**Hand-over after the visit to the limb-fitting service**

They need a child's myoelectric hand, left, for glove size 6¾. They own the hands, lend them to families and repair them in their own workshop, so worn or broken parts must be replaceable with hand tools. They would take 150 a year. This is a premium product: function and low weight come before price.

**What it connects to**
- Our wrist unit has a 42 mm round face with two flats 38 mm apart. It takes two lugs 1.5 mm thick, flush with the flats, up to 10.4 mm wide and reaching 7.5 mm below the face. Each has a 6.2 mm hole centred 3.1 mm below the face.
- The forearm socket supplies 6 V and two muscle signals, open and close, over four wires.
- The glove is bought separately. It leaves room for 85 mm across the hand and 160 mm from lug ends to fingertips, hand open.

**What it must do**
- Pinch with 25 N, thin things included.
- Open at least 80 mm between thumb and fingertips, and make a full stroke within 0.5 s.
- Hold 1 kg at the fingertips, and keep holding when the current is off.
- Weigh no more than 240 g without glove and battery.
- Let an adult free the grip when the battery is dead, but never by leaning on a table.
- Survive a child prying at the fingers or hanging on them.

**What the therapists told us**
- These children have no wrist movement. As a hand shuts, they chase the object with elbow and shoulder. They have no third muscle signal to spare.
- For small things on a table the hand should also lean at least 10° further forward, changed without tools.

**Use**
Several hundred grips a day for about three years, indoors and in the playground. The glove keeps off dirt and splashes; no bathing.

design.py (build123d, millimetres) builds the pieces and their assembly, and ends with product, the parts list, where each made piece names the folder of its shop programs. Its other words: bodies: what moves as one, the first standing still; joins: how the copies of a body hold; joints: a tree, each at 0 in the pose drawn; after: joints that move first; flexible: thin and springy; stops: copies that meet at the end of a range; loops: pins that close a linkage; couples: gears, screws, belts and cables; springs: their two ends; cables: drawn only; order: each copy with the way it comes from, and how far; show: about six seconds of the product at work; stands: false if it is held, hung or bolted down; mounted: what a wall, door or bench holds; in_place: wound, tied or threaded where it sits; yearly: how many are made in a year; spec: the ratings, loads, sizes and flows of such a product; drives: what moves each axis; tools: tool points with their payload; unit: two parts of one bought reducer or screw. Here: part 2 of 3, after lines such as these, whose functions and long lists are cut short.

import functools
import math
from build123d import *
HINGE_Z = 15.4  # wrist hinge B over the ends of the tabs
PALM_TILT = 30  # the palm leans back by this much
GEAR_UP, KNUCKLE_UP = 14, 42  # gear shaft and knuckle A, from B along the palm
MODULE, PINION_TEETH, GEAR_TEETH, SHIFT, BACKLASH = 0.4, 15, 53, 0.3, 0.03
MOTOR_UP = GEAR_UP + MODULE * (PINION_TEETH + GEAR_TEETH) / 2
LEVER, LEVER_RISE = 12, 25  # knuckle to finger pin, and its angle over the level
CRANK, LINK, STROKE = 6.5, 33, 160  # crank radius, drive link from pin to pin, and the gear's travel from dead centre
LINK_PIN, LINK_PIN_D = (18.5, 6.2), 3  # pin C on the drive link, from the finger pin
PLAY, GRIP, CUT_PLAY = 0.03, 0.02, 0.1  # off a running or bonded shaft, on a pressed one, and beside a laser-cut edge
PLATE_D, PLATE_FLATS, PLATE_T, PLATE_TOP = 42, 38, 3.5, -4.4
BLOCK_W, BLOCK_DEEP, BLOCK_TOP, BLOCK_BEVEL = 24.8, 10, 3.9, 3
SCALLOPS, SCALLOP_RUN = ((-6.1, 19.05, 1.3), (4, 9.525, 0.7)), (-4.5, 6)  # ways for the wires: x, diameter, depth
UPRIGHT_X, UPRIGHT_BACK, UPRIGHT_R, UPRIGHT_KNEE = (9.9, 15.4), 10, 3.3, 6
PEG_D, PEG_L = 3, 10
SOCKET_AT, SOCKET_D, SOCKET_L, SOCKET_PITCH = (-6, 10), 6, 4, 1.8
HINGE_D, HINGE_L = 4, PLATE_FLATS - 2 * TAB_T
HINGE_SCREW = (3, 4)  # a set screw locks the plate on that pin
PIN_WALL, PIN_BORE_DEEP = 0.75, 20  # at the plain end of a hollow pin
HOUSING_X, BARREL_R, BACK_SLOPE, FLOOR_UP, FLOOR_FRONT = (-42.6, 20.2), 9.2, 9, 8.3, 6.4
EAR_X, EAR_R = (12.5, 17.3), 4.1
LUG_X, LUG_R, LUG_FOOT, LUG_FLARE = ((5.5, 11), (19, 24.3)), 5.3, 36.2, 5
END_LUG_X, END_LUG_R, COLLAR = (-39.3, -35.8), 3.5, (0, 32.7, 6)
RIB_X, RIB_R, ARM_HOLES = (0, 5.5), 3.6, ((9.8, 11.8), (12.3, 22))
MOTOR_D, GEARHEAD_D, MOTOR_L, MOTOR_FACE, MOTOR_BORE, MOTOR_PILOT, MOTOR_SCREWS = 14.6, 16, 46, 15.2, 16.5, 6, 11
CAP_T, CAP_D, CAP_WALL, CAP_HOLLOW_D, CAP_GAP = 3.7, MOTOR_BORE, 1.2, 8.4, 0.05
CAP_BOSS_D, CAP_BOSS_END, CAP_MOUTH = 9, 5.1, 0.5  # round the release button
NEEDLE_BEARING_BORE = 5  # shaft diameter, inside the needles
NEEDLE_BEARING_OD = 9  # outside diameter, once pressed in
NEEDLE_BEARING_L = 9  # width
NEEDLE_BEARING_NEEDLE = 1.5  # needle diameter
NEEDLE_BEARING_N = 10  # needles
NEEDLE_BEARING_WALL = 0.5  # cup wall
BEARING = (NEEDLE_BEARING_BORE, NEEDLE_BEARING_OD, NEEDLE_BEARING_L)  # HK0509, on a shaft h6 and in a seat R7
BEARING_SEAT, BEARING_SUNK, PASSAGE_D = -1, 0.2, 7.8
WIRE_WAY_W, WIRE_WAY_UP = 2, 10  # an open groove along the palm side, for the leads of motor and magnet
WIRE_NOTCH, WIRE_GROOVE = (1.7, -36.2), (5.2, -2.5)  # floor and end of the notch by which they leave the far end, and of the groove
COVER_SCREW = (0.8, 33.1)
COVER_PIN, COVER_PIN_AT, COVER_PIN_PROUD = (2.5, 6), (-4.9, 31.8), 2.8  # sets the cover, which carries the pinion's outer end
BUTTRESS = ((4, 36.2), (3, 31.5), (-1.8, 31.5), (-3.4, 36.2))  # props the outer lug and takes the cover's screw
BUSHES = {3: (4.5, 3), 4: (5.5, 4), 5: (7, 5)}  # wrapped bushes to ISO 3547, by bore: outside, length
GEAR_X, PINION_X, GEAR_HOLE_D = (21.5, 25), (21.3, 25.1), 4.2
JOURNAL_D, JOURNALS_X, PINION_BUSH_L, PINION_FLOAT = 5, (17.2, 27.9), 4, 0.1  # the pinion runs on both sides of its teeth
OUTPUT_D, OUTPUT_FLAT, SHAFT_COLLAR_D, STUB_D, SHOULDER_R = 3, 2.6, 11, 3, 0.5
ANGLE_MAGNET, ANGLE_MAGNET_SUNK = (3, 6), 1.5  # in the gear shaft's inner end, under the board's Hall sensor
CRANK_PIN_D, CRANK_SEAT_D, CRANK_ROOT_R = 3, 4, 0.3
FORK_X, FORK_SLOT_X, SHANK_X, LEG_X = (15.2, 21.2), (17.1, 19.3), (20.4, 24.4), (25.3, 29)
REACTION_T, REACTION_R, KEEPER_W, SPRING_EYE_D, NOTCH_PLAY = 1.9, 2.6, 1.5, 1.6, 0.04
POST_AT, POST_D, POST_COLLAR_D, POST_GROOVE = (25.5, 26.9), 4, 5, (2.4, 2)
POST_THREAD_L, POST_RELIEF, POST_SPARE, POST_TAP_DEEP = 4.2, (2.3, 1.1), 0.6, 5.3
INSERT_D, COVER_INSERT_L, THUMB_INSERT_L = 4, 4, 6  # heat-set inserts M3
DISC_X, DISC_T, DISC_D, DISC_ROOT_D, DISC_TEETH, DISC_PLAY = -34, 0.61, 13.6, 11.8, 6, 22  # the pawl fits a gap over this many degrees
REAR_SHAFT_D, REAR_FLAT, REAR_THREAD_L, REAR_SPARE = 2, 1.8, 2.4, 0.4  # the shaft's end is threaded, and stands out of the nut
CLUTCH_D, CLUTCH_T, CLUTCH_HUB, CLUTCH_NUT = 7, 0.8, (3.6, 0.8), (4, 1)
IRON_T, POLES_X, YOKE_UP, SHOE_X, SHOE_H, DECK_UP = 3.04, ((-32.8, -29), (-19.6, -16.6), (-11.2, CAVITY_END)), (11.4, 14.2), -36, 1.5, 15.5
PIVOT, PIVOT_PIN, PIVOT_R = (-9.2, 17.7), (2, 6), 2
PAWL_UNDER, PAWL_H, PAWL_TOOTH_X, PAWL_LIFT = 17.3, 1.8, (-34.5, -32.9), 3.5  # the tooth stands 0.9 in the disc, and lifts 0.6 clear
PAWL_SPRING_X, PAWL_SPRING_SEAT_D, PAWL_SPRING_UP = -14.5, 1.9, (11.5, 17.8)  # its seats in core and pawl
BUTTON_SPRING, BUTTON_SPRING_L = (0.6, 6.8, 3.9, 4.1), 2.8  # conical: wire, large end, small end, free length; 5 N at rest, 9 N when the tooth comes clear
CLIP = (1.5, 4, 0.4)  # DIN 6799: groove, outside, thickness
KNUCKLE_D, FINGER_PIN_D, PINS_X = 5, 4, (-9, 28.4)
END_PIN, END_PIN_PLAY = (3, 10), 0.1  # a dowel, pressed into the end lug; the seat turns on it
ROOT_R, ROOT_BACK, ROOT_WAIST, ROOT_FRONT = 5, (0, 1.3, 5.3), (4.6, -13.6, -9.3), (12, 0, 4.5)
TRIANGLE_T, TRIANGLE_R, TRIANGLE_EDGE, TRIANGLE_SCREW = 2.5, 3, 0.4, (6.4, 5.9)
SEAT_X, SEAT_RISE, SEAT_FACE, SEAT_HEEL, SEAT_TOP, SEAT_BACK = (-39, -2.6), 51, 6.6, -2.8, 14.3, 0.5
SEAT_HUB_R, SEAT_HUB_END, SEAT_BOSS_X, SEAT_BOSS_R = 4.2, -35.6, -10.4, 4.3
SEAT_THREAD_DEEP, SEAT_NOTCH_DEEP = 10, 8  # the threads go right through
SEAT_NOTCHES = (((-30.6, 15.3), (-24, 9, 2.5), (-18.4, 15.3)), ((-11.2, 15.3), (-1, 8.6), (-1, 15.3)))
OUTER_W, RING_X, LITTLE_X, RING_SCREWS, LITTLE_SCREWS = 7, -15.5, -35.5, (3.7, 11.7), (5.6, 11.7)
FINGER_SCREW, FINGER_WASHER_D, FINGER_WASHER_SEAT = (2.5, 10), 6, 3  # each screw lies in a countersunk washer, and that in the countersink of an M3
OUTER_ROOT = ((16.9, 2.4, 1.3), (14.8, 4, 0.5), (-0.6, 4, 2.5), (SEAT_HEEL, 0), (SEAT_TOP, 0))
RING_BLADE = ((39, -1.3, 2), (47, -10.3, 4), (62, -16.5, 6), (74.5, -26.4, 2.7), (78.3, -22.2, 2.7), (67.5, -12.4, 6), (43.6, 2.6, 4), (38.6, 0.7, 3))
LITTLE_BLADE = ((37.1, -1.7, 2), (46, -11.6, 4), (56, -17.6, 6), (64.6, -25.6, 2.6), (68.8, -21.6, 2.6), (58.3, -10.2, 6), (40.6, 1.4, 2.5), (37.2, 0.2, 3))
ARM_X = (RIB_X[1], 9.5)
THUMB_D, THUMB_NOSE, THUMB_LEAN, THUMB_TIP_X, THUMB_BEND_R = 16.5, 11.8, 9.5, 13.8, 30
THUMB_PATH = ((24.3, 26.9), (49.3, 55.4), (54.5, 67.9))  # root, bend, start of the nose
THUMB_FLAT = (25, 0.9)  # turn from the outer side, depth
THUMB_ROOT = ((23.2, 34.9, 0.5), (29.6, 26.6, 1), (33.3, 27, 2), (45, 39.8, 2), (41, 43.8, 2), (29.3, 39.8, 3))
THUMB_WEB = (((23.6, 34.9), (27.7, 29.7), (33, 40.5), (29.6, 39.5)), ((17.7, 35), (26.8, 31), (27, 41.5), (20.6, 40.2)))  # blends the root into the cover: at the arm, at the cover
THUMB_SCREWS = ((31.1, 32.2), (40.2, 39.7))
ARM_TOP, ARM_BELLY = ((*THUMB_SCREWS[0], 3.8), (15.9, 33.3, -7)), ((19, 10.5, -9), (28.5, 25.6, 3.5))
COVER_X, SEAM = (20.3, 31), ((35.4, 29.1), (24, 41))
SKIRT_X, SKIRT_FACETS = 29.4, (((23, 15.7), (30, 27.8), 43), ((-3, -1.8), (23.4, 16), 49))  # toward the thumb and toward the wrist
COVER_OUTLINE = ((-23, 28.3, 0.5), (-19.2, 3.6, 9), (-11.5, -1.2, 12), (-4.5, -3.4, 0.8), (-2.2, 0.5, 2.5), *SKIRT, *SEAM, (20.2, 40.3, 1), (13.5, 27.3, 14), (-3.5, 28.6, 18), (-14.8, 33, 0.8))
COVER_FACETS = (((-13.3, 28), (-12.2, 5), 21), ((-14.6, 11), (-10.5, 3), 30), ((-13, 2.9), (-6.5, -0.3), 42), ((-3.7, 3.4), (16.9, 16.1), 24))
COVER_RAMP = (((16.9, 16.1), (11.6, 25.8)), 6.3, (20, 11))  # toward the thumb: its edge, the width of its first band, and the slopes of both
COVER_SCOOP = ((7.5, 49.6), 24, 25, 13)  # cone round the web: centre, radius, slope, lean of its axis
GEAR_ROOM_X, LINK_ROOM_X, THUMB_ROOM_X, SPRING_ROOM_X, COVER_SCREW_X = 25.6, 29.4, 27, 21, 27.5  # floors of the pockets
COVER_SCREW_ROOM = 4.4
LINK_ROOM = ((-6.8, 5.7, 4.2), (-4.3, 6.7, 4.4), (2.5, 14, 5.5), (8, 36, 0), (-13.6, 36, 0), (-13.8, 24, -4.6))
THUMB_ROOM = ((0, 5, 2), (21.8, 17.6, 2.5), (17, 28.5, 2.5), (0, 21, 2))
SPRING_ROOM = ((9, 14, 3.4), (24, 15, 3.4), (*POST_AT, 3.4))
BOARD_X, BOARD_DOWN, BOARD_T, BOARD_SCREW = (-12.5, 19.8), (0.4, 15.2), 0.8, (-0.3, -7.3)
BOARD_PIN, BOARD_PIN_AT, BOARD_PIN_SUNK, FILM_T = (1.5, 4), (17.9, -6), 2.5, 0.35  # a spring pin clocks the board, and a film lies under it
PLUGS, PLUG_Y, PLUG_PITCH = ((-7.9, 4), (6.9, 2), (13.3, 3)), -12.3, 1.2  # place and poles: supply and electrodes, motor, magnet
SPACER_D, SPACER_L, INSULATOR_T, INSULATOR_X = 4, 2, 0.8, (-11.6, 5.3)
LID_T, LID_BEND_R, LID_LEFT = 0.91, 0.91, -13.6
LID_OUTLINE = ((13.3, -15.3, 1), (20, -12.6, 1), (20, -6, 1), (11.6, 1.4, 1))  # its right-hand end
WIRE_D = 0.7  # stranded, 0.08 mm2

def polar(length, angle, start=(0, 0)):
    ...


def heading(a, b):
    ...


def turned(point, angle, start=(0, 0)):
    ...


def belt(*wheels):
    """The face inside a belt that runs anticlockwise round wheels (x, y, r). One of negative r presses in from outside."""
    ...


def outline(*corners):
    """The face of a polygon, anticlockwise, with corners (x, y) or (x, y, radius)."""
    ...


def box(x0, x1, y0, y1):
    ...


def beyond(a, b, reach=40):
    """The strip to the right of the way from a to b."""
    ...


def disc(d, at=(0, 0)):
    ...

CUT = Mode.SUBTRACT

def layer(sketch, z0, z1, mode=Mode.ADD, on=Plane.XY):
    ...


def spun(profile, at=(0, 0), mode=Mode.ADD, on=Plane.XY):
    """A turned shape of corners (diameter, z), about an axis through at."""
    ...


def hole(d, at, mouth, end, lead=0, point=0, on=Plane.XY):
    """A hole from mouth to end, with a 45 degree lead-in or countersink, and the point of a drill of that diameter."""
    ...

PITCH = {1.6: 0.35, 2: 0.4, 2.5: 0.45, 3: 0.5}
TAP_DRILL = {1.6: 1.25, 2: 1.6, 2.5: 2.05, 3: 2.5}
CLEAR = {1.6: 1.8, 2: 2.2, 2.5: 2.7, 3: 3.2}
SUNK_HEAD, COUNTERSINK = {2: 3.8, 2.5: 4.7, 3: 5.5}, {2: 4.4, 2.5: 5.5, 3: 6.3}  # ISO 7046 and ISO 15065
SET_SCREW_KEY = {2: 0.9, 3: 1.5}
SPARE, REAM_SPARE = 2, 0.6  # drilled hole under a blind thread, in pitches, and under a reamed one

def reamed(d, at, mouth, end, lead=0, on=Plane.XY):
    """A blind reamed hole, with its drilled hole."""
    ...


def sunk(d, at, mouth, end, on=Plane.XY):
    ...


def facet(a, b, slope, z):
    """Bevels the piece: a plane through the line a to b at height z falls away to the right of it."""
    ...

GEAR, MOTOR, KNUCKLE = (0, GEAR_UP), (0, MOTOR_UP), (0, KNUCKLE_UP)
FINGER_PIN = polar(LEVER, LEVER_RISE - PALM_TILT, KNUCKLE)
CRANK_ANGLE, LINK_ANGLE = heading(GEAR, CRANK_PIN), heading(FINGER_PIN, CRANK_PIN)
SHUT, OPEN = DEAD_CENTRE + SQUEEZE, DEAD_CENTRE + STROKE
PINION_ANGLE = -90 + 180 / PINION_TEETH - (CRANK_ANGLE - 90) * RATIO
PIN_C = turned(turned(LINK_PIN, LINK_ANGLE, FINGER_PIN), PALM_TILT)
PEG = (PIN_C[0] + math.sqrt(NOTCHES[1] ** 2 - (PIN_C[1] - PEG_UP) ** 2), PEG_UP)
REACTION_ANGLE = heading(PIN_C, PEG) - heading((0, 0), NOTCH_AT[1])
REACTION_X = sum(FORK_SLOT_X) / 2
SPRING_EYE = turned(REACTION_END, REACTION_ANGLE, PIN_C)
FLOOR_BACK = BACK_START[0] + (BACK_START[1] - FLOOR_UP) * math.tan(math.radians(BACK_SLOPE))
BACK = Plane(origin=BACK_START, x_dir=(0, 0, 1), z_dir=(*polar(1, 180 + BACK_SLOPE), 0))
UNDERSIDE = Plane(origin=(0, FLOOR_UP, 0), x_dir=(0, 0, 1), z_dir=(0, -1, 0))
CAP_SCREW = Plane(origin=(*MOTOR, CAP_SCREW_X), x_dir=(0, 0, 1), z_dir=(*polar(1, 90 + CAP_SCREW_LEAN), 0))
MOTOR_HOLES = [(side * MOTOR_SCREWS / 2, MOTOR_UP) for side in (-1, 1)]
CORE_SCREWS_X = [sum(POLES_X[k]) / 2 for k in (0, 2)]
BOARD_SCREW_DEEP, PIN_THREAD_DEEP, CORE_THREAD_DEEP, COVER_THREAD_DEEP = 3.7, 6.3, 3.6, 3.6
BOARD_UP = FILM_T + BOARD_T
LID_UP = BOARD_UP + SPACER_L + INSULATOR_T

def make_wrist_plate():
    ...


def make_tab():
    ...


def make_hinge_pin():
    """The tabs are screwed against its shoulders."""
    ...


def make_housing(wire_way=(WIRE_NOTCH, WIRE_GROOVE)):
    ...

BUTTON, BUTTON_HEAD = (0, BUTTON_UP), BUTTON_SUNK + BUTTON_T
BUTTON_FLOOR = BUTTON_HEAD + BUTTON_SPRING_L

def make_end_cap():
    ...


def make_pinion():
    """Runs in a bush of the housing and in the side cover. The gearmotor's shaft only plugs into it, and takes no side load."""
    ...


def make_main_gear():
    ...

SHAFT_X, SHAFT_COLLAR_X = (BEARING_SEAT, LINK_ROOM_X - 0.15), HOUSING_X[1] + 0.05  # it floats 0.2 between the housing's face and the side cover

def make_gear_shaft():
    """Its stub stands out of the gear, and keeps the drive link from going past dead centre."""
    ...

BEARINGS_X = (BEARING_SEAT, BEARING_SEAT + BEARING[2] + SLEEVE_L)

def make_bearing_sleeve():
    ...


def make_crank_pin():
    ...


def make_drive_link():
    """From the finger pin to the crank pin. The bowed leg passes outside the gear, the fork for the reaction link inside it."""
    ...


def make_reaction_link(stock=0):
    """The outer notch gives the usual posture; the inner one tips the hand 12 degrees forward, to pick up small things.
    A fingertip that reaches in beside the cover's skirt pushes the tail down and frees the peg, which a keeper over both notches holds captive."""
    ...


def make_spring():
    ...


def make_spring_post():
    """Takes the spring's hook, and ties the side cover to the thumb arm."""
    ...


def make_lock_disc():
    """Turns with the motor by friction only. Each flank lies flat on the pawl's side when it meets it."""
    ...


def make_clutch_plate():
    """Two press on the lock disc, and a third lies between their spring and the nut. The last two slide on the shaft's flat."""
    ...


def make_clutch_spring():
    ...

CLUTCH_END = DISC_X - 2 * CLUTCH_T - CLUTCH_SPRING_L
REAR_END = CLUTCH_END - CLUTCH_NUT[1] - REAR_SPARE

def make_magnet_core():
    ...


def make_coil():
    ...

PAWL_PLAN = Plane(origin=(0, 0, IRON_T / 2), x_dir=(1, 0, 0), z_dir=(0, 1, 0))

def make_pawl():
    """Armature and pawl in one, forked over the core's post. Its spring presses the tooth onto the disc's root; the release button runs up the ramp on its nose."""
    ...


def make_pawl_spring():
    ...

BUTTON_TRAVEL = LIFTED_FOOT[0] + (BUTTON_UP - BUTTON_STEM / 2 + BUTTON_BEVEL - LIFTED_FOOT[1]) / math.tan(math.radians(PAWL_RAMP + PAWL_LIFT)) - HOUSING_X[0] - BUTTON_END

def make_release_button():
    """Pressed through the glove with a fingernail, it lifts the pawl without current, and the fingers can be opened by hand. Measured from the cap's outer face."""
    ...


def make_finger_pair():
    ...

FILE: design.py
def ground_pin(d, length):
    """A hollow pin that runs in bushes, tapped M2.5 at its upper end. The plain end carries little, and is bored out."""
    with BuildPart() as pin:
        Cylinder((d - PLAY) / 2, length, align=(Align.CENTER, Align.CENTER, Align.MIN))
        chamfer(pin.edges().filter_by(GeomType.CIRCLE), 0.2)
        hole(TAP_DRILL[2.5], (0, 0), length, 0)
        hole(2.5, (0, 0), length, length - PIN_THREAD_DEEP)
        hole(d - 2 * PIN_WALL, (0, 0), 0, PIN_BORE_DEEP, point=d - 2 * PIN_WALL)
    return pin.part


def make_knuckle_shaft():
    return ground_pin(KNUCKLE_D, PINS_X[1] - PINS_X[0])


def make_finger_pin():
    return ground_pin(FINGER_PIN_D, PINS_X[1] - PINS_X[0])


TRIANGLE_HOLES = ((0, 0), (LEVER, 0), TRIANGLE_SCREW)


def make_triangular_plate():
    with BuildPart() as plate:
        layer(belt(*((*at, TRIANGLE_R) for at in TRIANGLE_HOLES)), 0, TRIANGLE_T)
        chamfer(plate.faces().sort_by(Axis.Z)[-1].edges(), TRIANGLE_EDGE)
        for at in TRIANGLE_HOLES:
            hole(CLEAR[2.5], at, 0, TRIANGLE_T)
    return plate.part


SEAT_PIN = polar(LEVER, LEVER_RISE - SEAT_RISE)
SEAT_HOLE_ENDS = (END_LUG_X[0] + END_PIN[1] + 0.5, PINS_X[0] - 0.2)
SEAT_PLANE = Plane(origin=(0, SEAT_FACE, 0), x_dir=(0, 0, 1), z_dir=(0, 1, 0))
SEAT_THREADS = [(x, along) for x, screws in ((RING_X, RING_SCREWS), (LITTLE_X, LITTLE_SCREWS)) for along in screws]


def make_seat():
    """Turns with the finger pair, on the ends of the knuckle shaft and the finger pin."""
    hub, heel, top = (0, 0, ROOT_R), (SEAT_HEEL, SEAT_FACE, 0), (SEAT_TOP, SEAT_FACE, 0)
    with BuildPart() as seat:
        layer(belt(top, heel, (0, 0, SEAT_HUB_R), (7.2, SEAT_BACK - 2.5, -2.5), (SEAT_TOP - 1, SEAT_BACK + 1, 1)), *SEAT_X)
        layer(belt(top, hub, (*turned(ROOT_WAIST, LEVER_RISE - SEAT_RISE), ROOT_WAIST[2]), (*SEAT_PIN, SEAT_BOSS_R)), SEAT_BOSS_X, SEAT_X[1])
        for notch in SEAT_NOTCHES:
            layer(outline(*notch), -SEAT_NOTCH_DEEP, 0, CUT, SEAT_PLANE)
        layer(belt((0, 0, END_LUG_R + 0.4), (-9, 0, END_LUG_R + 0.4), (0, -9, 6), (6, -4, END_LUG_R + 1.3)), SEAT_X[0], SEAT_HUB_END, CUT)  # for the end lug
        reamed(KNUCKLE_D, (0, 0), SEAT_X[1], SEAT_HOLE_ENDS[1], lead=0.3)
        hole(FINGER_PIN_D, SEAT_PIN, SEAT_X[1], SEAT_BOSS_X, lead=0.3)
        reamed(END_PIN[0] + END_PIN_PLAY, (0, 0), SEAT_HUB_END, SEAT_HOLE_ENDS[0], lead=0.3)
        for at in SEAT_THREADS:
            hole(FINGER_SCREW[0], at, 0, -SEAT_THREAD_DEEP, on=SEAT_PLANE)
    return seat.part


OUTER_TOP = Plane(origin=(0, OUTER_ROOT[1][1], 0), x_dir=(0, 0, 1), z_dir=(0, 1, 0))


def outer_finger(blade, screws):
    """Fills the glove's finger; its thin first joint gives way when it is knocked."""
    with BuildPart() as finger:
        layer(outline(*OUTER_ROOT, *blade), -OUTER_W / 2, OUTER_W / 2)
        for along in screws:
            sunk(FINGER_WASHER_SEAT, (0, along), 0, -OUTER_TOP.origin.Y, on=OUTER_TOP)
    return finger.part


def make_ring_finger():
    return outer_finger(RING_BLADE, RING_SCREWS)


def make_little_finger():
    return outer_finger(LITTLE_BLADE, LITTLE_SCREWS)


# ================================================================ thumb and side cover
ARM_ROOT = [turned(at, PALM_TILT) for at in ARM_HOLES]


def make_thumb_arm():
    with BuildPart() as arm:
        layer(belt((*ARM_ROOT[1], RIB_R), (*ARM_ROOT[0], RIB_R), *ARM_BELLY, (*THUMB_SCREWS[1], RIB_R), *ARM_TOP), *ARM_X)
        for at in ARM_ROOT:
            sunk(3, at, *ARM_X[::-1])
        for at in THUMB_SCREWS:
            sunk(3, at, *ARM_X)
        hole(CLEAR[2.5], POST_AT, *ARM_X)
    return arm.part


def thumb_point(along, up):
    """A point of the thumb's middle plane, which leans in toward the fingers."""
    return Vector(along, up, THUMB_TIP_X + (THUMB_PATH[-1][1] - up) * math.tan(math.radians(THUMB_LEAN)))


THUMB_HOLE_END = ARM_X[1] + THUMB_INSERT_L + 1


def make_thumb():
    root, bend, tip = (thumb_point(*p) for p in THUMB_PATH)
    first, last, r = (bend - root).normalized(), (tip - bend).normalized(), THUMB_D / 2
    side = first.cross(last).normalized()
    with BuildPart() as thumb:
        with BuildLine() as path:
            FilletPolyline(root, bend, tip, radius=THUMB_BEND_R)
        sweep(Plane(origin=root, x_dir=side.cross(first), z_dir=first) * disc(THUMB_D), path.wire())
        with BuildSketch(Plane(origin=tip, x_dir=last, z_dir=side)):
            Ellipse(THUMB_NOSE, r)
            Rectangle(THUMB_NOSE, r, align=Align.MIN, mode=Mode.INTERSECT)
        revolve(axis=Axis(tip, last))
        flat = side.rotate(Axis((0, 0, 0), first), THUMB_FLAT[0])
        split(bisect_by=Plane(origin=root + flat * (r - THUMB_FLAT[1]), z_dir=flat), keep=Keep.BOTTOM)
        a, b = THUMB_ROOT[0][:2], THUMB_ROOT[1][:2]
        layer(beyond(polar(-10, heading(a, b), a), polar(10, heading(a, b), b)), 0, 40, CUT)
        layer(outline(*THUMB_ROOT), ARM_X[1], COVER_X[0])
        loft([Pos(0, 0, x) * outline(*corners) for x, corners in zip((ARM_X[1], COVER_X[0]), THUMB_WEB)], ruled=True)
        layer(beyond(polar(10, heading(*SEAM), SEAM[1]), polar(-10, heading(*SEAM), SEAM[0])), COVER_X[0], 40, CUT)  # the side cover lies in this step
        for at in THUMB_SCREWS:
            hole(INSERT_D, at, ARM_X[1], THUMB_HOLE_END, point=INSERT_D)
    return thumb.part


def make_side_cover(skirt_facets=SKIRT_FACETS):
    rim, top = COVER_X
    gear, motor, screw, pin = (turned(at, PALM_TILT) for at in (GEAR, MOTOR, COVER_SCREW, COVER_PIN_AT))
    (centre, radius, slope, lean), ring = COVER_SCOOP, 12
    with BuildPart() as cover:
        layer(outline(*COVER_OUTLINE), rim, top)
        for a, b, angle in COVER_FACETS:
            facet(a, b, angle, top)
        for a, b, angle in skirt_facets:
            facet(a, b, angle, SKIRT_X)
        (a, b), band, (steep, gentle) = COVER_RAMP
        crease = (band, -band * math.tan(math.radians(steep)))
        across_ramp = Plane(origin=(*a, top), x_dir=(*polar(1, heading(a, b) - 90), 0), z_dir=(*polar(1, heading(b, a)), 0))
        layer(outline(polar(-1, -steep), crease, polar(30, -gentle, crease), (40, 1)), -40, 20, CUT, across_ramp)
        axis = Plane(origin=(*centre, top), z_dir=(*polar(math.sin(math.radians(lean)), 30), math.cos(math.radians(lean))))
        fall = ring * math.tan(math.radians(slope))
        spun([(0, -fall), (2 * (radius - ring), -fall), (2 * (radius + ring), fall), (0, fall)], mode=CUT, on=axis)
        hole(MODULE * (GEAR_TEETH + 2 - 2 * SHIFT) + 0.8, gear, rim, GEAR_ROOM_X)
        layer(belt(*((*at, MODULE * (PINION_TEETH / 2 + 1 + SHIFT) + 0.4) for at in (motor, polar(5, 0, motor)))), rim, GEAR_ROOM_X, CUT)
        hole(JOURNAL_D + PLAY, motor, GEAR_ROOM_X, JOURNALS_X[1] + 2 * PINION_FLOAT, lead=0.3)
        hole(JOURNAL_D - 0.2, motor, GEAR_ROOM_X, JOURNALS_X[1] + 2 * PINION_FLOAT + REAM_SPARE)
        reamed(COVER_PIN[0], pin, rim, rim + COVER_PIN_PROUD + 0.2, lead=0.2)
        layer(belt(*SPRING_ROOM), rim, SPRING_ROOM_X, CUT)
        layer(belt(*LINK_ROOM), rim, LINK_ROOM_X, CUT)
        layer(outline(*THUMB_ROOM), rim, THUMB_ROOM_X, CUT)
        layer(Rot(0, 0, PALM_TILT) * offset(outline(*BUTTRESS[::-1]), 0.6) + Rot(0, 0, PALM_TILT) * box(0, 10, MOTOR_UP, KNUCKLE_UP), rim, LUG_X[1][1], CUT)
        hole(7, (0, 0), rim, rim + 2.2)  # for the head of the tab's screw
        hole(CLEAR[2], screw, rim, top)
        hole(COVER_SCREW_ROOM, screw, top, COVER_SCREW_X)
        hole(INSERT_D, POST_AT, rim, SPRING_ROOM_X + POST_THREAD_L + POST_SPARE)
    return cover.part


# ================================================================ board
def board_sheet(thickness):
    """Its left edge lies against the fold of the board plate, which then cannot swivel."""
    (left, right), (top, bottom) = BOARD_X, BOARD_DOWN
    with BuildPart() as sheet:
        layer(box(left, right, -bottom, -top), 0, thickness)
        hole(CLEAR[2], BOARD_SCREW, 0, thickness)
        hole(BOARD_PIN[0] + CUT_PLAY, BOARD_PIN_AT, 0, thickness)
    return sheet.part


def make_board():
    return board_sheet(BOARD_T)


def make_board_film():
    return board_sheet(FILM_T)


def make_board_spacer():
    with BuildPart() as spacer:
        layer(disc(SPACER_D), 0, SPACER_L)
        hole(CLEAR[2], (0, 0), 0, SPACER_L)
    return spacer.part


def make_insulator():
    with BuildPart() as sheet:
        layer(box(*INSULATOR_X, -BOARD_DOWN[1], LID_OUTLINE[-1][1]), 0, INSULATOR_T)
        hole(CLEAR[2], BOARD_SCREW, 0, INSULATOR_T)
    return sheet.part


LID_FLAT = LID_LEFT + LID_T + LID_BEND_R  # where the bend starts


def make_board_plate():
    """Its folded end stands on the housing."""
    low, high = LID_OUTLINE[0][1], LID_OUTLINE[-1][1]
    fold = outline((LID_LEFT, -LID_UP), (LID_LEFT + LID_T, -LID_UP), (LID_LEFT + LID_T, 0, LID_BEND_R), (LID_FLAT + 1, 0), (LID_FLAT + 1, LID_T), (LID_LEFT, LID_T, LID_BEND_R + LID_T))
    with BuildPart() as plate:
        layer(outline((LID_FLAT, low), *LID_OUTLINE, (LID_FLAT, high)), 0, LID_T)
        layer(fold, -high, -low, on=Plane.XZ)
        hole(CLEAR[2], BOARD_SCREW, 0, LID_T)
    return plate.part


# ================================================================ bought parts
def cross_recess(span, top, deep):
    for turn in (0, 90):
        blade = outline((-span / 2, top), (-span / 6, top - deep), (span / 6, top - deep), (span / 2, top))
        layer(blade, -span / 10, span / 10, CUT, Plane.XZ.rotated((0, 0, turn + 20)))


@functools.cache
def make_pan_screw(d, length):
    """ISO 7045, cross recess."""
    head, high = 2 * d, round(0.83 * d, 1) - 0.1 * (d == 2)
    with BuildPart() as screw:
        spun([(0, -length), (0.76 * d, -length), (d, 0.12 * d - length), (d, 0), (head, 0), (head, high), (0, high)])
        fillet(screw.edges().sort_by(Axis.Z)[-1], high / 2)
        cross_recess(1.1 * d, high, 0.7 * high)
    return screw.part


@functools.cache
def make_sunk_screw(d, length):
    """ISO 7046, cross recess."""
    head = SUNK_HEAD[d]
    with BuildPart() as screw:
        spun([(0, -length), (0.76 * d, -length), (d, 0.12 * d - length), (d, (d - COUNTERSINK[d]) / 2), (head, (head - COUNTERSINK[d]) / 2), (head, 0), (0, 0)])
        cross_recess(d, 0, d / 2)
    return screw.part


@functools.cache
def make_insert(length):
    with BuildPart() as insert:
        layer(disc(INSERT_D), -length, 0)
        hole(3, (0, 0), 0, -length)
    return insert.part


def make_board_pin():
    """A slotted spring pin, as it sits in its drilled hole; free, it is 0.25 larger."""
    d, length = BOARD_PIN
    with BuildPart() as pin:
        spun([(d - 0.6, 0), (d - 0.3, 0), (d, 0.3), (d, length - 0.3), (d - 0.3, length), (d - 0.6, length)])
        layer(box(0, d, -0.1, 0.1), 0, length, CUT)
    return pin.part


def make_pinion_bush():
    with BuildPart() as bush:
        spun([(JOURNAL_D, 0), (MOTOR_PILOT - 0.3, 0), (MOTOR_PILOT, 0.3), (MOTOR_PILOT, PINION_BUSH_L), (JOURNAL_D, PINION_BUSH_L)])
    return bush.part


def make_angle_magnet():
    with BuildPart() as magnet:
        layer(disc(ANGLE_MAGNET[0]), -ANGLE_MAGNET[1], 0)
    return magnet.part


def make_button_spring():
    wire, large, small, _ = BUTTON_SPRING
    with BuildPart() as spring:
        spun([(large - 2 * wire, 0), (large, 0), (small, BUTTON_SPRING_L), (small - 2 * wire, BUTTON_SPRING_L)])
    return spring.part


def make_button_clip():
    groove, outside, thick = CLIP
    with BuildPart() as clip:
        layer(disc(outside), 0, thick)
        hole(groove, (0, 0), 0, thick)
        layer(box(0, outside, -0.42 * groove, 0.42 * groove), 0, thick, CUT)
    return clip.part


def make_set_screw(d, length):
    """ISO 4026, hexagon socket."""
    with BuildPart() as screw:
        spun([(0, -length), (0.76 * d, -length), (d, 0.12 * d - length), (d, 0), (0, 0)])
        layer(outline(*(polar(SET_SCREW_KEY[d] / math.sqrt(3), 60 * k) for k in range(6))), -0.4 * length, 0, CUT)
    return screw.part


def make_clutch_nut():
    """ISO 4035."""
    flats, high = CLUTCH_NUT
    with BuildPart() as nut:
        layer(outline(*(polar(flats / math.sqrt(3), 60 * k) for k in range(6))), 0, high)
        spun([(REAR_SHAFT_D, 0), (flats, 0), (flats + 1.2 * high, high / 2), (flats, high), (REAR_SHAFT_D, high)], mode=Mode.INTERSECT)
    return nut.part


def make_finger_washer():
    """Lines the countersink in the plastic, and spreads the load of a smaller screw."""
    inner, outer = FINGER_SCREW[0], FINGER_WASHER_SEAT
    deep = (COUNTERSINK[outer] - CLEAR[outer]) / 2
    with BuildPart() as washer:
        spun([(CLEAR[inner], (CLEAR[inner] - COUNTERSINK[inner]) / 2), (COUNTERSINK[inner], 0), (FINGER_WASHER_D, 0), (FINGER_WASHER_D, (FINGER_WASHER_D - COUNTERSINK[outer]) / 2),
              (CLEAR[outer], -deep), (CLEAR[inner], -deep)])
    return washer.part


@functools.cache
def make_dowel(d, length):
    with BuildPart() as pin:
        spun([(0, 0), (d - 0.4, 0), (d, 0.3), (d, length - 0.3), (d - 0.4, length), (0, length)])
    return pin.part


@functools.cache
def make_bush(bore):
    outside, length = BUSHES[bore]
    with BuildPart() as bush:
        spun([(bore, 0), (outside - 0.4, 0), (outside, 0.5), (outside, length - 0.5), (outside - 0.4, length), (bore, length)])
    return bush.part

def make_needle_bearing_cup():
    with BuildPart() as cup:
        Cylinder(NEEDLE_BEARING_OD / 2, NEEDLE_BEARING_L)
        fillet(cup.edges().filter_by(GeomType.CIRCLE), 0.8 * NEEDLE_BEARING_WALL)  # drawn and rolled over
        Cylinder(NEEDLE_BEARING_OD / 2 - NEEDLE_BEARING_WALL, NEEDLE_BEARING_L - 2 * NEEDLE_BEARING_WALL, mode=Mode.SUBTRACT)
        Cylinder(NEEDLE_BEARING_BORE / 2 + 0.2 * NEEDLE_BEARING_NEEDLE, NEEDLE_BEARING_L, mode=Mode.SUBTRACT)  # the lips keep the cage in
    return Pos(0, 0, NEEDLE_BEARING_L / 2) * cup.part


def make_needle_bearing_needles():
    middle, room = (NEEDLE_BEARING_BORE + NEEDLE_BEARING_NEEDLE) / 2, NEEDLE_BEARING_L - 2 * NEEDLE_BEARING_WALL
    with BuildPart() as needles:
        Cylinder(middle + 0.25 * NEEDLE_BEARING_NEEDLE, room - 0.2)  # the cage
        Cylinder(middle - 0.2 * NEEDLE_BEARING_NEEDLE, room, mode=Mode.SUBTRACT)
        with PolarLocations(middle, NEEDLE_BEARING_N):
            Cylinder(NEEDLE_BEARING_NEEDLE / 2 - 0.01, room - 0.4 * NEEDLE_BEARING_NEEDLE - 0.6)
    return Pos(0, 0, NEEDLE_BEARING_L / 2) * needles.part


MOTOR_REAR, GEARHEAD_L, GEARHEAD_RATIO, PILOT_L = MOTOR_FACE - MOTOR_L, 22, 48, 1.5
MOTOR_SPLIT = MOTOR_FACE - GEARHEAD_L
MOTOR_TERMINALS = [(side * 3.6, -4.4) for side in (-1, 1)]


def make_gearmotor_case():
    with BuildPart() as case:
        spun([(0, MOTOR_REAR), (MOTOR_D - 0.6, MOTOR_REAR), (MOTOR_D, MOTOR_REAR + 0.3), (MOTOR_D, MOTOR_SPLIT), (GEARHEAD_D, MOTOR_SPLIT), (GEARHEAD_D, MOTOR_FACE - 0.3), (GEARHEAD_D - 0.6, MOTOR_FACE),
              (MOTOR_PILOT - PLAY, MOTOR_FACE), (MOTOR_PILOT - PLAY, MOTOR_FACE + PILOT_L), (0, MOTOR_FACE + PILOT_L)])
        hole(OUTPUT_D + 0.06, (0, 0), MOTOR_FACE + PILOT_L, MOTOR_SPLIT)
        hole(REAR_SHAFT_D + 0.08, (0, 0), MOTOR_REAR, MOTOR_SPLIT)
        for x, _ in MOTOR_HOLES:
            hole(2, (x, 0), MOTOR_FACE, MOTOR_FACE - 4)
        for at in MOTOR_TERMINALS:
            layer(disc(0.8, at), MOTOR_REAR - 1.2, MOTOR_REAR)
    return case.part


def make_gearmotor_output():
    with BuildPart() as shaft:
        layer(disc(OUTPUT_D), MOTOR_SPLIT + 0.2, PINION_X[1])
        layer(box(OUTPUT_FLAT - OUTPUT_D / 2, OUTPUT_D, -OUTPUT_D, OUTPUT_D), JOURNALS_X[0] - 2 * PINION_FLOAT, PINION_X[1], CUT)
    return shaft.part


def make_gearmotor_rotor():
    with BuildPart() as shaft:
        layer(disc(REAR_SHAFT_D), REAR_END, MOTOR_SPLIT - 0.2)
        layer(box(REAR_FLAT - REAR_SHAFT_D / 2, REAR_SHAFT_D, -REAR_SHAFT_D, REAR_SHAFT_D), REAR_END, DISC_X + DISC_T + CLUTCH_T + CLUTCH_HUB[1], CUT)
    return shaft.part


SOCKET_PINS = [(SOCKET_PITCH / 2 * i, SOCKET_PITCH / 2 * j) for i, j in ((-1, 1), (-1, -1), (1, -1), (1, 1))]


def make_wrist_socket():
    """Plugged from below; a keyway clocks the plug."""
    with BuildPart() as socket:
        spun([(0, 0), (SOCKET_D + 1.5, 0), (SOCKET_D + 1.5, 1), (0, 1)])
        layer(disc(SOCKET_D), 1 - SOCKET_L, 0)
        layer(box(-0.5, 0.5, SOCKET_D / 2 - 0.7, SOCKET_D), 1 - SOCKET_L, -1.8, CUT)
        for at in SOCKET_PINS:
            hole(0.7, at, 1 - SOCKET_L, -0.5)
            layer(disc(0.7, at), 1, 2)
    return socket.part


# ================================================================ places
def across(at=(0, 0), angle=0, x=0):
    """Sets a piece with its own z along x, at a point measured from B."""
    return Plane(origin=(x, at[0], HINGE_Z + at[1]), x_dir=(0, *polar(1, angle)), z_dir=(1, 0, 0)).location


def shifted(at=(0, 0), z=0, angle=0):
    return Pos(*at, z) * Rot(0, 0, angle)


FLIP = Rot(0, 180, 0)
WRIST = Pos(0, 0, HINGE_Z)
SIDE = across()
PALM = across(angle=PALM_TILT)
FINGERS = across(turned(KNUCKLE, PALM_TILT), LEVER_RISE)
SEAT = across(turned(KNUCKLE, PALM_TILT), SEAT_RISE)
WHEEL = PALM * shifted(GEAR, angle=CRANK_ANGLE)
DRIVE_LINK = PALM * shifted(FINGER_PIN, angle=LINK_ANGLE)
OUTPUT = PALM * shifted(MOTOR, angle=PINION_ANGLE)
ON_BACK = PALM * BACK.location
RELEASE = PALM * shifted(BUTTON, HOUSING_X[0])
FLIP_FLAT = Rot(180, 0, 0)  # turns a piece over and leaves its flat where it is
LOCK = PALM * Plane(origin=(IRON_T / 2, 0, 0), x_dir=(0, 0, 1), z_dir=(-1, 0, 0)).location
PAWL_SPRING = LOCK * PAWL_PLAN.location * Pos(PAWL_SPRING_X, 0, PAWL_SPRING_UP[0])
SPRING = Plane(origin=(REACTION_X, SPRING_EYE[0], HINGE_Z + SPRING_EYE[1]), x_dir=(1, 0, 0), z_dir=(0, *polar(1, heading(SPRING_EYE, POST_AT)))).location

if __name__ == "__main__":
    tab = make_tab()
    assembly = Compound(children=[
        WRIST * make_wrist_plate(),  # Wrist plate-1
        *[across(x=x) * tab for x in (HINGE_L / 2, -PLATE_FLATS / 2)],  # Tab
        across(x=-HINGE_L / 2) * make_hinge_pin(),  # Hinge pin-1
        *[place * make_pan_screw(2, 5) for place in (across(x=PLATE_FLATS / 2), across(x=-PLATE_FLATS / 2) * FLIP)],  # Tab screw
        WRIST * Pos(0, 0, -(HINGE_D - PLAY) / 2 - HINGE_SCREW[1]) * FLIP * make_set_screw(*HINGE_SCREW),  # Hinge screw-1
        across(PEG, x=UPRIGHT_X[0]) * make_dowel(PEG_D, PEG_L),  # Peg-1
        WRIST * Pos(*SOCKET_AT, PLATE_TOP) * make_wrist_socket(),  # Wrist socket-1
        PALM * make_housing(),  # Housing-1
        *[across(x=side * sum(EAR_X) / 2 - BUSHES[HINGE_D][1] / 2) * make_bush(HINGE_D) for side in (1, -1)],  # Wrist bush
        *[PALM * shifted(KNUCKLE, (sum(x) - BUSHES[KNUCKLE_D][1]) / 2) * make_bush(KNUCKLE_D) for x in LUG_X],  # Knuckle bush
        PALM * shifted(KNUCKLE, END_LUG_X[0]) * make_dowel(*END_PIN),  # End pin-1
        PALM * shifted(z=HOUSING_X[0]) * make_end_cap(),  # End cap-1
        PALM * CAP_SCREW.location * Pos(0, 0, CAP_D / 2 - CAP_GAP + 3) * make_set_screw(2, 3),  # Cap screw-1
        PALM * shifted(MOTOR) * make_gearmotor_case(),  # Gearmotor case-1
        OUTPUT * make_gearmotor_output(),  # Gearmotor output-1
        PALM * shifted(MOTOR) * make_gearmotor_rotor(),  # Gearmotor rotor-1
        *[PALM * shifted(at, HOUSING_X[1]) * make_sunk_screw(2, 8) for at in MOTOR_HOLES],  # Motor screw
        OUTPUT * make_pinion(),  # Pinion-1
        PALM * shifted(MOTOR, PINION_X[0] - PINION_FLOAT - PINION_BUSH_L) * make_pinion_bush(),  # Pinion bush-1
        PALM * shifted(MOTOR, DISC_X) * make_lock_disc(),  # Lock disc-1
        *[PALM * shifted(MOTOR, x) * turn * make_clutch_plate() for x, turn in ((DISC_X + DISC_T, Location()), (DISC_X, FLIP_FLAT), (CLUTCH_END, Location()))],  # Clutch plate
        PALM * shifted(MOTOR, CLUTCH_END + CLUTCH_T) * make_clutch_spring(),  # Clutch spring-1
        PALM * shifted(MOTOR, CLUTCH_END - CLUTCH_NUT[1]) * make_clutch_nut(),  # Clutch nut-1
        RELEASE * make_release_button(),  # Release button-1
        RELEASE * shifted(z=BUTTON_FLOOR) * FLIP * make_button_spring(),  # Button spring-1
        RELEASE * shifted(z=CAP_BOSS_END) * make_button_clip(),  # Button clip-1
        LOCK * make_magnet_core(),  # Magnet core-1
        LOCK * make_coil(),  # Coil-1
        LOCK * make_pawl(),  # Pawl-1
        LOCK * shifted(PIVOT, (IRON_T - PIVOT_PIN[1]) / 2) * make_dowel(*PIVOT_PIN),  # Pawl pin-1
        PAWL_SPRING * make_pawl_spring(),  # Pawl spring-1
        *[PALM * UNDERSIDE.location * Pos(x, 0, 0) * make_pan_screw(1.6, 4) for x in CORE_SCREWS_X],  # Lock screw
        *[PALM * shifted(GEAR, x) * make_needle_bearing_cup() for x in BEARINGS_X],  # Bearing cup
        *[PALM * shifted(GEAR, x) * make_needle_bearing_needles() for x in BEARINGS_X],  # Bearing needles
        PALM * shifted(GEAR, BEARING_SEAT + BEARING[2]) * make_bearing_sleeve(),  # Bearing sleeve-1
        WHEEL * make_gear_shaft(),  # Gear shaft-1
        WHEEL * shifted(z=SHAFT_X[0] + ANGLE_MAGNET_SUNK) * make_angle_magnet(),  # Angle magnet-1
        WHEEL * shifted(z=GEAR_X[0]) * make_main_gear(),  # Main gear-1
        WHEEL * shifted((CRANK, 0)) * make_crank_pin(),  # Crank pin-1
        DRIVE_LINK * make_drive_link(),  # Drive link-1
        DRIVE_LINK * shifted(z=SHANK_X[0]) * make_bush(FINGER_PIN_D),  # Eye bush-1
        DRIVE_LINK * shifted((LINK, 0), LEG_X[0]) * make_bush(CRANK_PIN_D),  # Crank bush-1
        DRIVE_LINK * shifted(LINK_PIN, FORK_X[0]) * make_dowel(LINK_PIN_D, FORK_X[1] - FORK_X[0]),  # Link pin-1
        across(PIN_C, REACTION_ANGLE, REACTION_X - REACTION_T / 2) * make_reaction_link(),  # Reaction link-1
        SPRING * make_spring(),  # Spring-1
        across(POST_AT) * make_spring_post(),  # Spring post-1
        across(POST_AT, x=ARM_X[0]) * FLIP * make_pan_screw(2.5, 8),  # Post screw-1
        SIDE * make_thumb_arm(),  # Thumb arm-1
        *[across(at, x=ARM_X[1]) * make_sunk_screw(3, 8) for at in ARM_ROOT],  # Arm screw
        SIDE * make_thumb(),  # Thumb-1
        *[across(at, x=ARM_X[1]) * FLIP * make_insert(THUMB_INSERT_L) for at in THUMB_SCREWS],  # Thumb insert
        *[across(at, x=ARM_X[0]) * FLIP * make_sunk_screw(3, 10) for at in THUMB_SCREWS],  # Thumb screw
        SIDE * make_side_cover(),  # Side cover-1
        across(POST_AT, x=SPRING_ROOM_X) * FLIP * make_insert(COVER_INSERT_L),  # Cover insert-1
        PALM * shifted(COVER_PIN_AT, COVER_X[0] + COVER_PIN_PROUD - COVER_PIN[1]) * make_dowel(*COVER_PIN),  # Cover pin-1
        PALM * shifted(COVER_SCREW, COVER_SCREW_X) * make_pan_screw(2, 6),  # Cover screw-1
        FINGERS * make_finger_pair(),  # Finger pair-1
        FINGERS * shifted(z=PINS_X[0]) * make_knuckle_shaft(),  # Knuckle shaft-1
        FINGERS * shifted((LEVER, 0), PINS_X[0]) * make_finger_pin(),  # Finger pin-1
        FINGERS * shifted(z=PINS_X[1]) * make_triangular_plate(),  # Triangular plate-1
        *[FINGERS * shifted(at, PINS_X[1] + TRIANGLE_T) * make_pan_screw(2.5, 8) for at in TRIANGLE_HOLES],  # Plate screw
        SEAT * make_seat(),  # Seat-1
        SEAT * shifted((0, SEAT_FACE), RING_X) * make_ring_finger(),  # Ring finger-1
        SEAT * shifted((0, SEAT_FACE), LITTLE_X) * make_little_finger(),  # Little finger-1
        *[SEAT * SEAT_PLANE.location * Pos(*at, OUTER_TOP.origin.Y) * make_finger_washer() for at in SEAT_THREADS],  # Finger washer
        *[SEAT * SEAT_PLANE.location * Pos(*at, OUTER_TOP.origin.Y) * make_sunk_screw(*FINGER_SCREW) for at in SEAT_THREADS],  # Finger screw
        ON_BACK * shifted(BOARD_PIN_AT, -BOARD_PIN_SUNK) * make_board_pin(),  # Board pin-1
        ON_BACK * make_board_film(),  # Board film-1
        ON_BACK * shifted(z=FILM_T) * make_board(),  # Board-1
        ON_BACK * shifted(BOARD_SCREW, BOARD_UP) * make_board_spacer(),  # Board spacer-1
        ON_BACK * shifted(z=BOARD_UP + SPACER_L) * make_insulator(),  # Insulator-1
        ON_BACK * shifted(z=LID_UP) * make_board_plate(),  # Board plate-1
        ON_BACK * shifted(BOARD_SCREW, LID_UP + LID_T) * make_pan_screw(2, 8),  # Board screw-1
    ])


# ================================================================ product
def made(name, material, finish, **more):
    return {name: {"folder": name.lower().replace(" ", "_"), "material": material, "finish": finish, **more}}


def sunk_screws(d, length):
    thread = {"male": True, "d": d, "pitch": PITCH[d], "from": [0, 0, (d - COUNTERSINK[d]) / 2], "to": [0, 0, -length]}
    return {"bought": f"countersunk screw with cross recess, ISO 7046 M{d} x {length}, A4-80", "material": "stainless steel 316", "finish": "stainless steel", "threads": [thread]}


def pan_screws(d, length):
    return {"bought": f"ISO7045 M{d}x{length}", "material": "stainless steel 304", "finish": "stainless steel"}


def dowels(d, length):
    return {"bought": f"ISO2338 {d}x{length}"}


def bushes(bore):
    outside, length = BUSHES[bore]
    return {"bought": f"wrapped composite bush {bore} x {outside} x {length}", "material": "mild steel strip with sintered bronze and PTFE lining", "finish": "tin-plated steel", "grams": round(0.0078 * math.pi / 4 * (outside**2 - bore**2) * length, 2)}


ALLOY, STRONG_ALLOY, ACETAL, NYLON, STAINLESS, IRON = "aluminium 6061-T6", "aluminium 7075-T6", "acetal (POM)", "PA6", "stainless steel 303", "stainless steel 430"
GOLD, BLACK, BRIGHT = "#d9b25f anodised aluminium", "#17181a plastic", "stainless steel"
POST_THREAD = {"male": True, "d": 3, "pitch": PITCH[3], "from": [0, 0, SPRING_ROOM_X], "to": [0, 0, SPRING_ROOM_X + POST_THREAD_L]}
REAR_THREAD = {"male": True, "d": REAR_SHAFT_D, "pitch": PITCH[REAR_SHAFT_D], "from": [0, 0, REAR_END], "to": [0, 0, REAR_END + REAR_THREAD_L]}
NEEDLE_BEARING = {"bought": "drawn cup needle bearing HK0509, 5 x 9 x 9", "finish": "bright steel"}
GEARMOTOR = {"bought": "coreless planetary gear motor with flatted and threaded rear shaft, 16 mm, 6 V, 2.3 ohm, gearbox 48:1 that bears 0.88 N m at rest, 243 rpm unloaded, 0.16 N m at 0.9 A, 0.46 N m peak at 2.4 A", "material": "steel", "finish": "steel"}


def spot(place, *point):
    return [round(v, 3) for v in (place * Pos(*point)).position]


def way(place, *direction):
    return [round(v, 4) for v in (place * Pos(*direction)).position - place.position]


def copies(name, count):
    return [f"{name}-{k + 1}" for k in range(count)]


def hinge(name, on, moves, place, **more):
    return {"name": name, "type": "hinge", "on": on, "moves": moves, "at": spot(place, 0, 0, 0), "axis": way(place, 0, 0, 1), **more}


def put(pieces, direction, travel):
    return {"put": pieces if isinstance(pieces, list) else [pieces], "from": direction, "travel": travel}


def wire(colour, *stations):
    """A lead through stations (body, place, point, direction)."""
    return {"d": WIRE_D, "finish": f"{colour} plastic", "through": [[body, spot(place, *point), way(place, *direction)] for body, place, point, direction in stations]}


def pole_x(plug, pole):
    x, poles = PLUGS[plug]
    return x + PLUG_PITCH * (pole - (poles - 1) / 2)


def to_plug(plug, pole):
    """From under the housing, round its heel, to a pole of one of the board's plugs."""
    x = pole_x(plug, pole)
    return [("palm", PALM, (FLOOR_BACK + 0.6, FLOOR_UP - 2, min(x, EAR_X[0] - 1.5 + 0.2 * (x - EAR_X[0]))), (-1, 0, 0)),
            ("palm", ON_BACK, (x, -BOARD_DOWN[1] - 1.6, BOARD_UP + 0.9), (0, 1, 0)), ("palm", ON_BACK, (x, PLUG_Y, BOARD_UP + 0.9), (0, 1, 0))]


def wrist_lead(colour, pole):
    x, y = (a + b for a, b in zip(SOCKET_AT, SOCKET_PINS[pole]))
    return wire(colour, ("frame", WRIST, (x, y, PLATE_TOP + 2), (0, 0, 1)), ("frame", WRIST, (SCALLOPS[0][0] + PLUG_PITCH * (pole - 1.5), 3, BLOCK_TOP + 2.4), (0, -1, 0.25)), *to_plug(0, pole))


def groove_lead(colour, plug, pole, side, *start):
    """From the motor or the coil to the far end, out through the notch, along the groove, and under the housing to its plug."""
    layer_out, up = (plug - 1) * WIRE_D, WIRE_WAY_UP + side * 0.45
    out, turn = WIRE_GROOVE[0] + 0.4 + layer_out, WIRE_NOTCH[1] - 1.4 - layer_out
    leave = WIRE_GROOVE[1] - 2 - layer_out + 1.5 * side * WIRE_D
    return wire(colour, *start, ("palm", PALM, (WIRE_NOTCH[0] + 1.5, up + 0.3, turn), (1, -0.2, 0)), ("palm", PALM, (out, up, WIRE_NOTCH[1] + 1.2), (0, 0, 1)), ("palm", PALM, (out, up, leave - 6), (0, 0, 1)),
                ("palm", PALM, (FLOOR_FRONT + 1.1, FLOOR_UP + 0.2, leave), (0, -0.7, 1)), ("palm", PALM, (FLOOR_FRONT - 2, FLOOR_UP - 1.6, leave + 4.5), (-1, 0, 0.8)), *to_plug(plug, pole))


def motor_lead(colour, pole, side):
    across_motor, down = MOTOR_TERMINALS[side > 0]
    return groove_lead(colour, 1, pole, side, ("palm", PALM, (across_motor, MOTOR_UP + down - 0.4, MOTOR_REAR - 0.8), (0, -1, 0)), ("palm", PALM, (side * 3.2, GEAR_UP + 2, DISC_X + 0.5), (-side * 0.3, -1, -0.5)))


def coil_lead(colour, pole, side):
    return groove_lead(colour, 2, pole, side, ("palm", PALM, (side * 2, GEAR_UP - 2, POLES_X[0][1] + 0.1), (0, 0, -1)), ("palm", PALM, (side * 2, GEAR_UP - 2.5, POLES_X[0][0]), (-side * 0.2, 0, -1)))


THUMB_SIDE, FAR_SIDE = [1, 0, 0], [-1, 0, 0]
OVER_FINGERS, OVER_SEAT, OFF_BACK = way(FINGERS, 0, 1, 0), way(SEAT, 0, 1, 0), way(ON_BACK, 0, 0, 1)
PAWL_HINGE = LOCK * Pos(*PIVOT, IRON_T / 2)
GEARMOTOR_PARTS = ["Gearmotor case-1", "Gearmotor output-1", "Gearmotor rotor-1"]
UNLOCKED = {"pawl": PAWL_LIFT}

product = {
    "name": "Child's myoelectric hand, left, size 6 3/4",
    "yearly": 150,
    "pieces": {
        **made("Wrist plate", ALLOY, GOLD), **made("Tab", "stainless steel 304", BRIGHT), **made("Hinge pin", STAINLESS, BRIGHT),
        **made("Housing", ALLOY, GOLD), **made("End cap", ALLOY, GOLD),
        # The gears are hardened, and run in grease.
        **made("Pinion", "alloy steel 42CrMo4", "blackened steel"), **made("Main gear", "alloy steel 42CrMo4", "blackened steel"),
        **made("Gear shaft", "bearing steel 100Cr6", "steel"), **made("Bearing sleeve", ALLOY, "aluminium"), **made("Crank pin", "stainless steel 420", BRIGHT),
        **made("Drive link", STRONG_ALLOY, GOLD), **made("Reaction link", "stainless spring steel 301", BRIGHT),
        **made("Spring", "stainless steel 304", BRIGHT), **made("Spring post", "free-cutting steel 11SMnPb30", "blackened steel", threads=[POST_THREAD]),
        **made("Lock disc", "stainless steel 304", BRIGHT), **made("Magnet core", IRON, BRIGHT), **made("Pawl", IRON, BRIGHT),
        **made("Pawl spring", "stainless steel 304", BRIGHT),
        **made("Finger pair", NYLON, BLACK), **made("Knuckle shaft", STAINLESS, BRIGHT), **made("Finger pin", STAINLESS, BRIGHT),
        **made("Triangular plate", ALLOY, GOLD), **made("Seat", NYLON, BLACK),
        **made("Ring finger", NYLON, "#34373b plastic"), **made("Little finger", NYLON, "#34373b plastic"),
        **made("Thumb arm", STRONG_ALLOY, GOLD), **made("Thumb", NYLON, BLACK), **made("Side cover", ACETAL, BLACK),
        **made("Board", "FR4", "green"), **made("Insulator", ACETAL, "white plastic"), **made("Board plate", "aluminium 5052-H32", GOLD),
        **made("Board film", "PET", "clear"), **made("Clutch plate", "brass C360", "brass"), **made("Clutch spring", "stainless steel 304", BRIGHT), **made("Release button", "brass C360", "brass"),
        "Gearmotor case": {**GEARMOTOR, "grams": 33.6, "threads": [{"male": False, "d": 2, "pitch": PITCH[2], "from": [x, 0, MOTOR_FACE], "to": [x, 0, MOTOR_FACE - 4]} for x, _ in MOTOR_HOLES]},
        "Gearmotor output": {**GEARMOTOR, "grams": 1.8},
        "Gearmotor rotor": {**GEARMOTOR, "grams": 0.8, "threads": [REAR_THREAD]},
        "Coil": {"bought": "enamelled copper wire 0.125 mm, coil of 700 turns, 16 ohm, 6 V 2.3 W for a stroke", "material": "copper", "finish": "copper", "grams": 1.3},
        "Bearing cup": {**NEEDLE_BEARING, "material": "case-hardened sheet steel", "grams": 1.1},
        "Bearing needles": {**NEEDLE_BEARING, "material": "bearing steel 100Cr6 needles in a steel cage", "grams": 0.9},
        "Wrist bush": bushes(HINGE_D), "Knuckle bush": bushes(KNUCKLE_D), "Eye bush": bushes(FINGER_PIN_D), "Crank bush": bushes(CRANK_PIN_D),
        "Peg": {"bought": f"hardened dowel pin {PEG_D} m6 x {PEG_L}, steel, ISO 8734", "material": "hardened steel, 60 HRC", "finish": "ground steel", "grams": 0.55},
        "Link pin": dowels(LINK_PIN_D, 6), "Cover pin": dowels(*COVER_PIN), "End pin": dowels(*END_PIN), "Pawl pin": dowels(*PIVOT_PIN),
        "Board pin": {"bought": "slotted spring pin ISO 8752 {} x {}".format(*BOARD_PIN), "material": "stainless spring steel 301", "finish": BRIGHT, "grams": 0.03},
        "Pinion bush": {"bought": f"thin-walled polymer sleeve bush {JOURNAL_D} x {MOTOR_PILOT} x {PINION_BUSH_L}", "material": "PA6-GF30 with solid lubricant", "finish": "grey plastic", "grams": 0.05},
        "Angle magnet": {"bought": "neodymium rod magnet {} x {}, N42, magnetised across".format(*ANGLE_MAGNET), "material": "NdFeB", "finish": "nickel", "grams": 0.32},
        "Button spring": {"bought": "conical compression spring, wire {}, {} to {} outside, free length {}, 4 N/mm".format(*BUTTON_SPRING), "material": "stainless spring steel 301", "finish": BRIGHT, "grams": 0.14, "flexible": True},
        "Button clip": {"bought": f"DIN6799 {CLIP[0]}", "finish": BRIGHT},
        "Wrist socket": {"bought": "keyed miniature socket, 4 poles, 6 V 3 A, solder cups", "material": "PBT-GF30", "finish": "black plastic", "grams": 0.3},
        "Board spacer": {"bought": f"nylon spacer sleeve {CLEAR[2]} x {SPACER_D} x {SPACER_L}", "material": "PA6", "finish": "white plastic", "grams": 0.03},
        # Every screw in metal, and the nut, is set with medium threadlocker, which is not listed as a join
        "Tab screw": pan_screws(2, 5), "Plate screw": pan_screws(2.5, 8), "Post screw": pan_screws(2.5, 8),
        "Cover screw": pan_screws(2, 6), "Board screw": pan_screws(2, 8), "Lock screw": pan_screws(1.6, 4),
        "Cap screw": {"bought": "ISO4026 M2x3", "finish": BRIGHT}, "Hinge screw": {"bought": "ISO4026 M{}x{}".format(*HINGE_SCREW), "finish": BRIGHT}, "Clutch nut": {"bought": f"ISO4035 M{REAR_SHAFT_D}", "finish": BRIGHT},
        "Finger washer": {"bought": f"countersunk washer for M{FINGER_SCREW[0]}, 90 degrees, {FINGER_WASHER_D} outside", "material": STAINLESS, "finish": BRIGHT, "grams": 0.07},
        "Cover insert": {"bought": f"INSERT M3x{COVER_INSERT_L}"}, "Thumb insert": {"bought": f"INSERT M3x{THUMB_INSERT_L}"},
        "Motor screw": sunk_screws(2, 8), "Arm screw": sunk_screws(3, 8), "Thumb screw": sunk_screws(3, 10), "Finger screw": sunk_screws(*FINGER_SCREW),
    },
    "bodies": {
        "frame": ["Wrist plate-1", *copies("Tab", 2), "Hinge pin-1", "Hinge screw-1", *copies("Tab screw", 2), "Peg-1", "Wrist socket-1"],
        "palm": ["Housing-1", *copies("Wrist bush", 2), *copies("Knuckle bush", 2), "End pin-1", "End cap-1", "Cap screw-1", "Gearmotor case-1", *copies("Motor screw", 2),
                 "Magnet core-1", "Coil-1", "Pinion bush-1", "Pawl pin-1", *copies("Lock screw", 2), *copies("Bearing cup", 2), "Bearing sleeve-1",
                 "Thumb arm-1", *copies("Arm screw", 2), "Thumb-1", *copies("Thumb insert", 2), *copies("Thumb screw", 2), "Side cover-1", "Cover pin-1", "Cover insert-1", "Cover screw-1", "Spring post-1", "Post screw-1",
                 "Board pin-1", "Board film-1", "Board-1", "Board spacer-1", "Insulator-1", "Board plate-1", "Board screw-1"],
        "rotor": ["Gearmotor rotor-1", *copies("Clutch plate", 3), "Clutch spring-1", "Clutch nut-1"],
        "disc": ["Lock disc-1"],
        "button": ["Release button-1", "Button clip-1"],
        "pawl": ["Pawl-1"],
        "pinion": ["Gearmotor output-1", "Pinion-1"],
        "gear": ["Main gear-1", "Gear shaft-1", "Angle magnet-1", "Crank pin-1", *copies("Bearing needles", 2)],
        "drive link": ["Drive link-1", "Eye bush-1", "Crank bush-1", "Link pin-1"],
        "reaction link": ["Reaction link-1"],
        "fingers": ["Finger pair-1", "Knuckle shaft-1", "Finger pin-1", "Triangular plate-1", *copies("Plate screw", 3), "Seat-1", "Ring finger-1", "Little finger-1", *copies("Finger washer", 4), *copies("Finger screw", 4)],
    },
    "joins": [
        ["Peg-1", "Wrist plate-1", "press"], ["Wrist socket-1", "Wrist plate-1", "glue"],
        *[[piece, "Housing-1", "press"] for piece in (*copies("Wrist bush", 2), *copies("Knuckle bush", 2), "End pin-1", *copies("Bearing cup", 2), "Pinion bush-1", "Cover pin-1", "Board pin-1")],
        ["Coil-1", "Magnet core-1", "linked"],  # wound on the taped yoke and varnished; the tape is not drawn
        ["Pawl pin-1", "Magnet core-1", "press"],
        ["Clutch plate-1", "Gearmotor rotor-1", "glue"],  # retaining compound; the flat carries the torque, and the flat's end the spring's thrust
        ["Angle magnet-1", "Gear shaft-1", "glue"],  # with its poles parallel to the board at mid-stroke
        ["Main gear-1", "Gear shaft-1", "press"], ["Crank pin-1", "Main gear-1", "press"],
        *[[piece, "Drive link-1", "press"] for piece in ("Eye bush-1", "Crank bush-1", "Link pin-1")],
        ["Button clip-1", "Release button-1", "snap"],
        ["Cover insert-1", "Side cover-1", "press"], *[[insert, "Thumb-1", "press"] for insert in copies("Thumb insert", 2)],
    ],

    "joints": [
        hinge("wrist", "frame", "palm", SIDE),
        hinge("grip", "palm", "gear", WHEEL * Pos(0, 0, GEAR_X[0]), range=[round(SHUT, 1), round(OPEN, 1)], after=UNLOCKED),
        hinge("pinion", "palm", "pinion", OUTPUT * Pos(0, 0, MOTOR_FACE)),
        hinge("rotor", "palm", "rotor", OUTPUT * Pos(0, 0, MOTOR_REAR)),
        hinge("slip", "rotor", "disc", OUTPUT * Pos(0, 0, DISC_X), holds_by=["Clutch plate-2", "Lock disc-1"], after=UNLOCKED),
        {"name": "release", "type": "slide", "on": "palm", "moves": "button", "at": spot(RELEASE, 0, 0, 0), "axis": THUMB_SIDE, "range": [0, round(BUTTON_TRAVEL, 2)], "after": UNLOCKED},
        hinge("pawl", "palm", "pawl", PAWL_HINGE, range=[0, PAWL_LIFT]),  # the magnet works it
        hinge("knuckle", "palm", "fingers", FINGERS),
        hinge("crank", "gear", "drive link", DRIVE_LINK * Pos(LINK, 0, LEG_X[0])),
        hinge("reaction", "drive link", "reaction link", across(PIN_C, x=REACTION_X)),
    ],
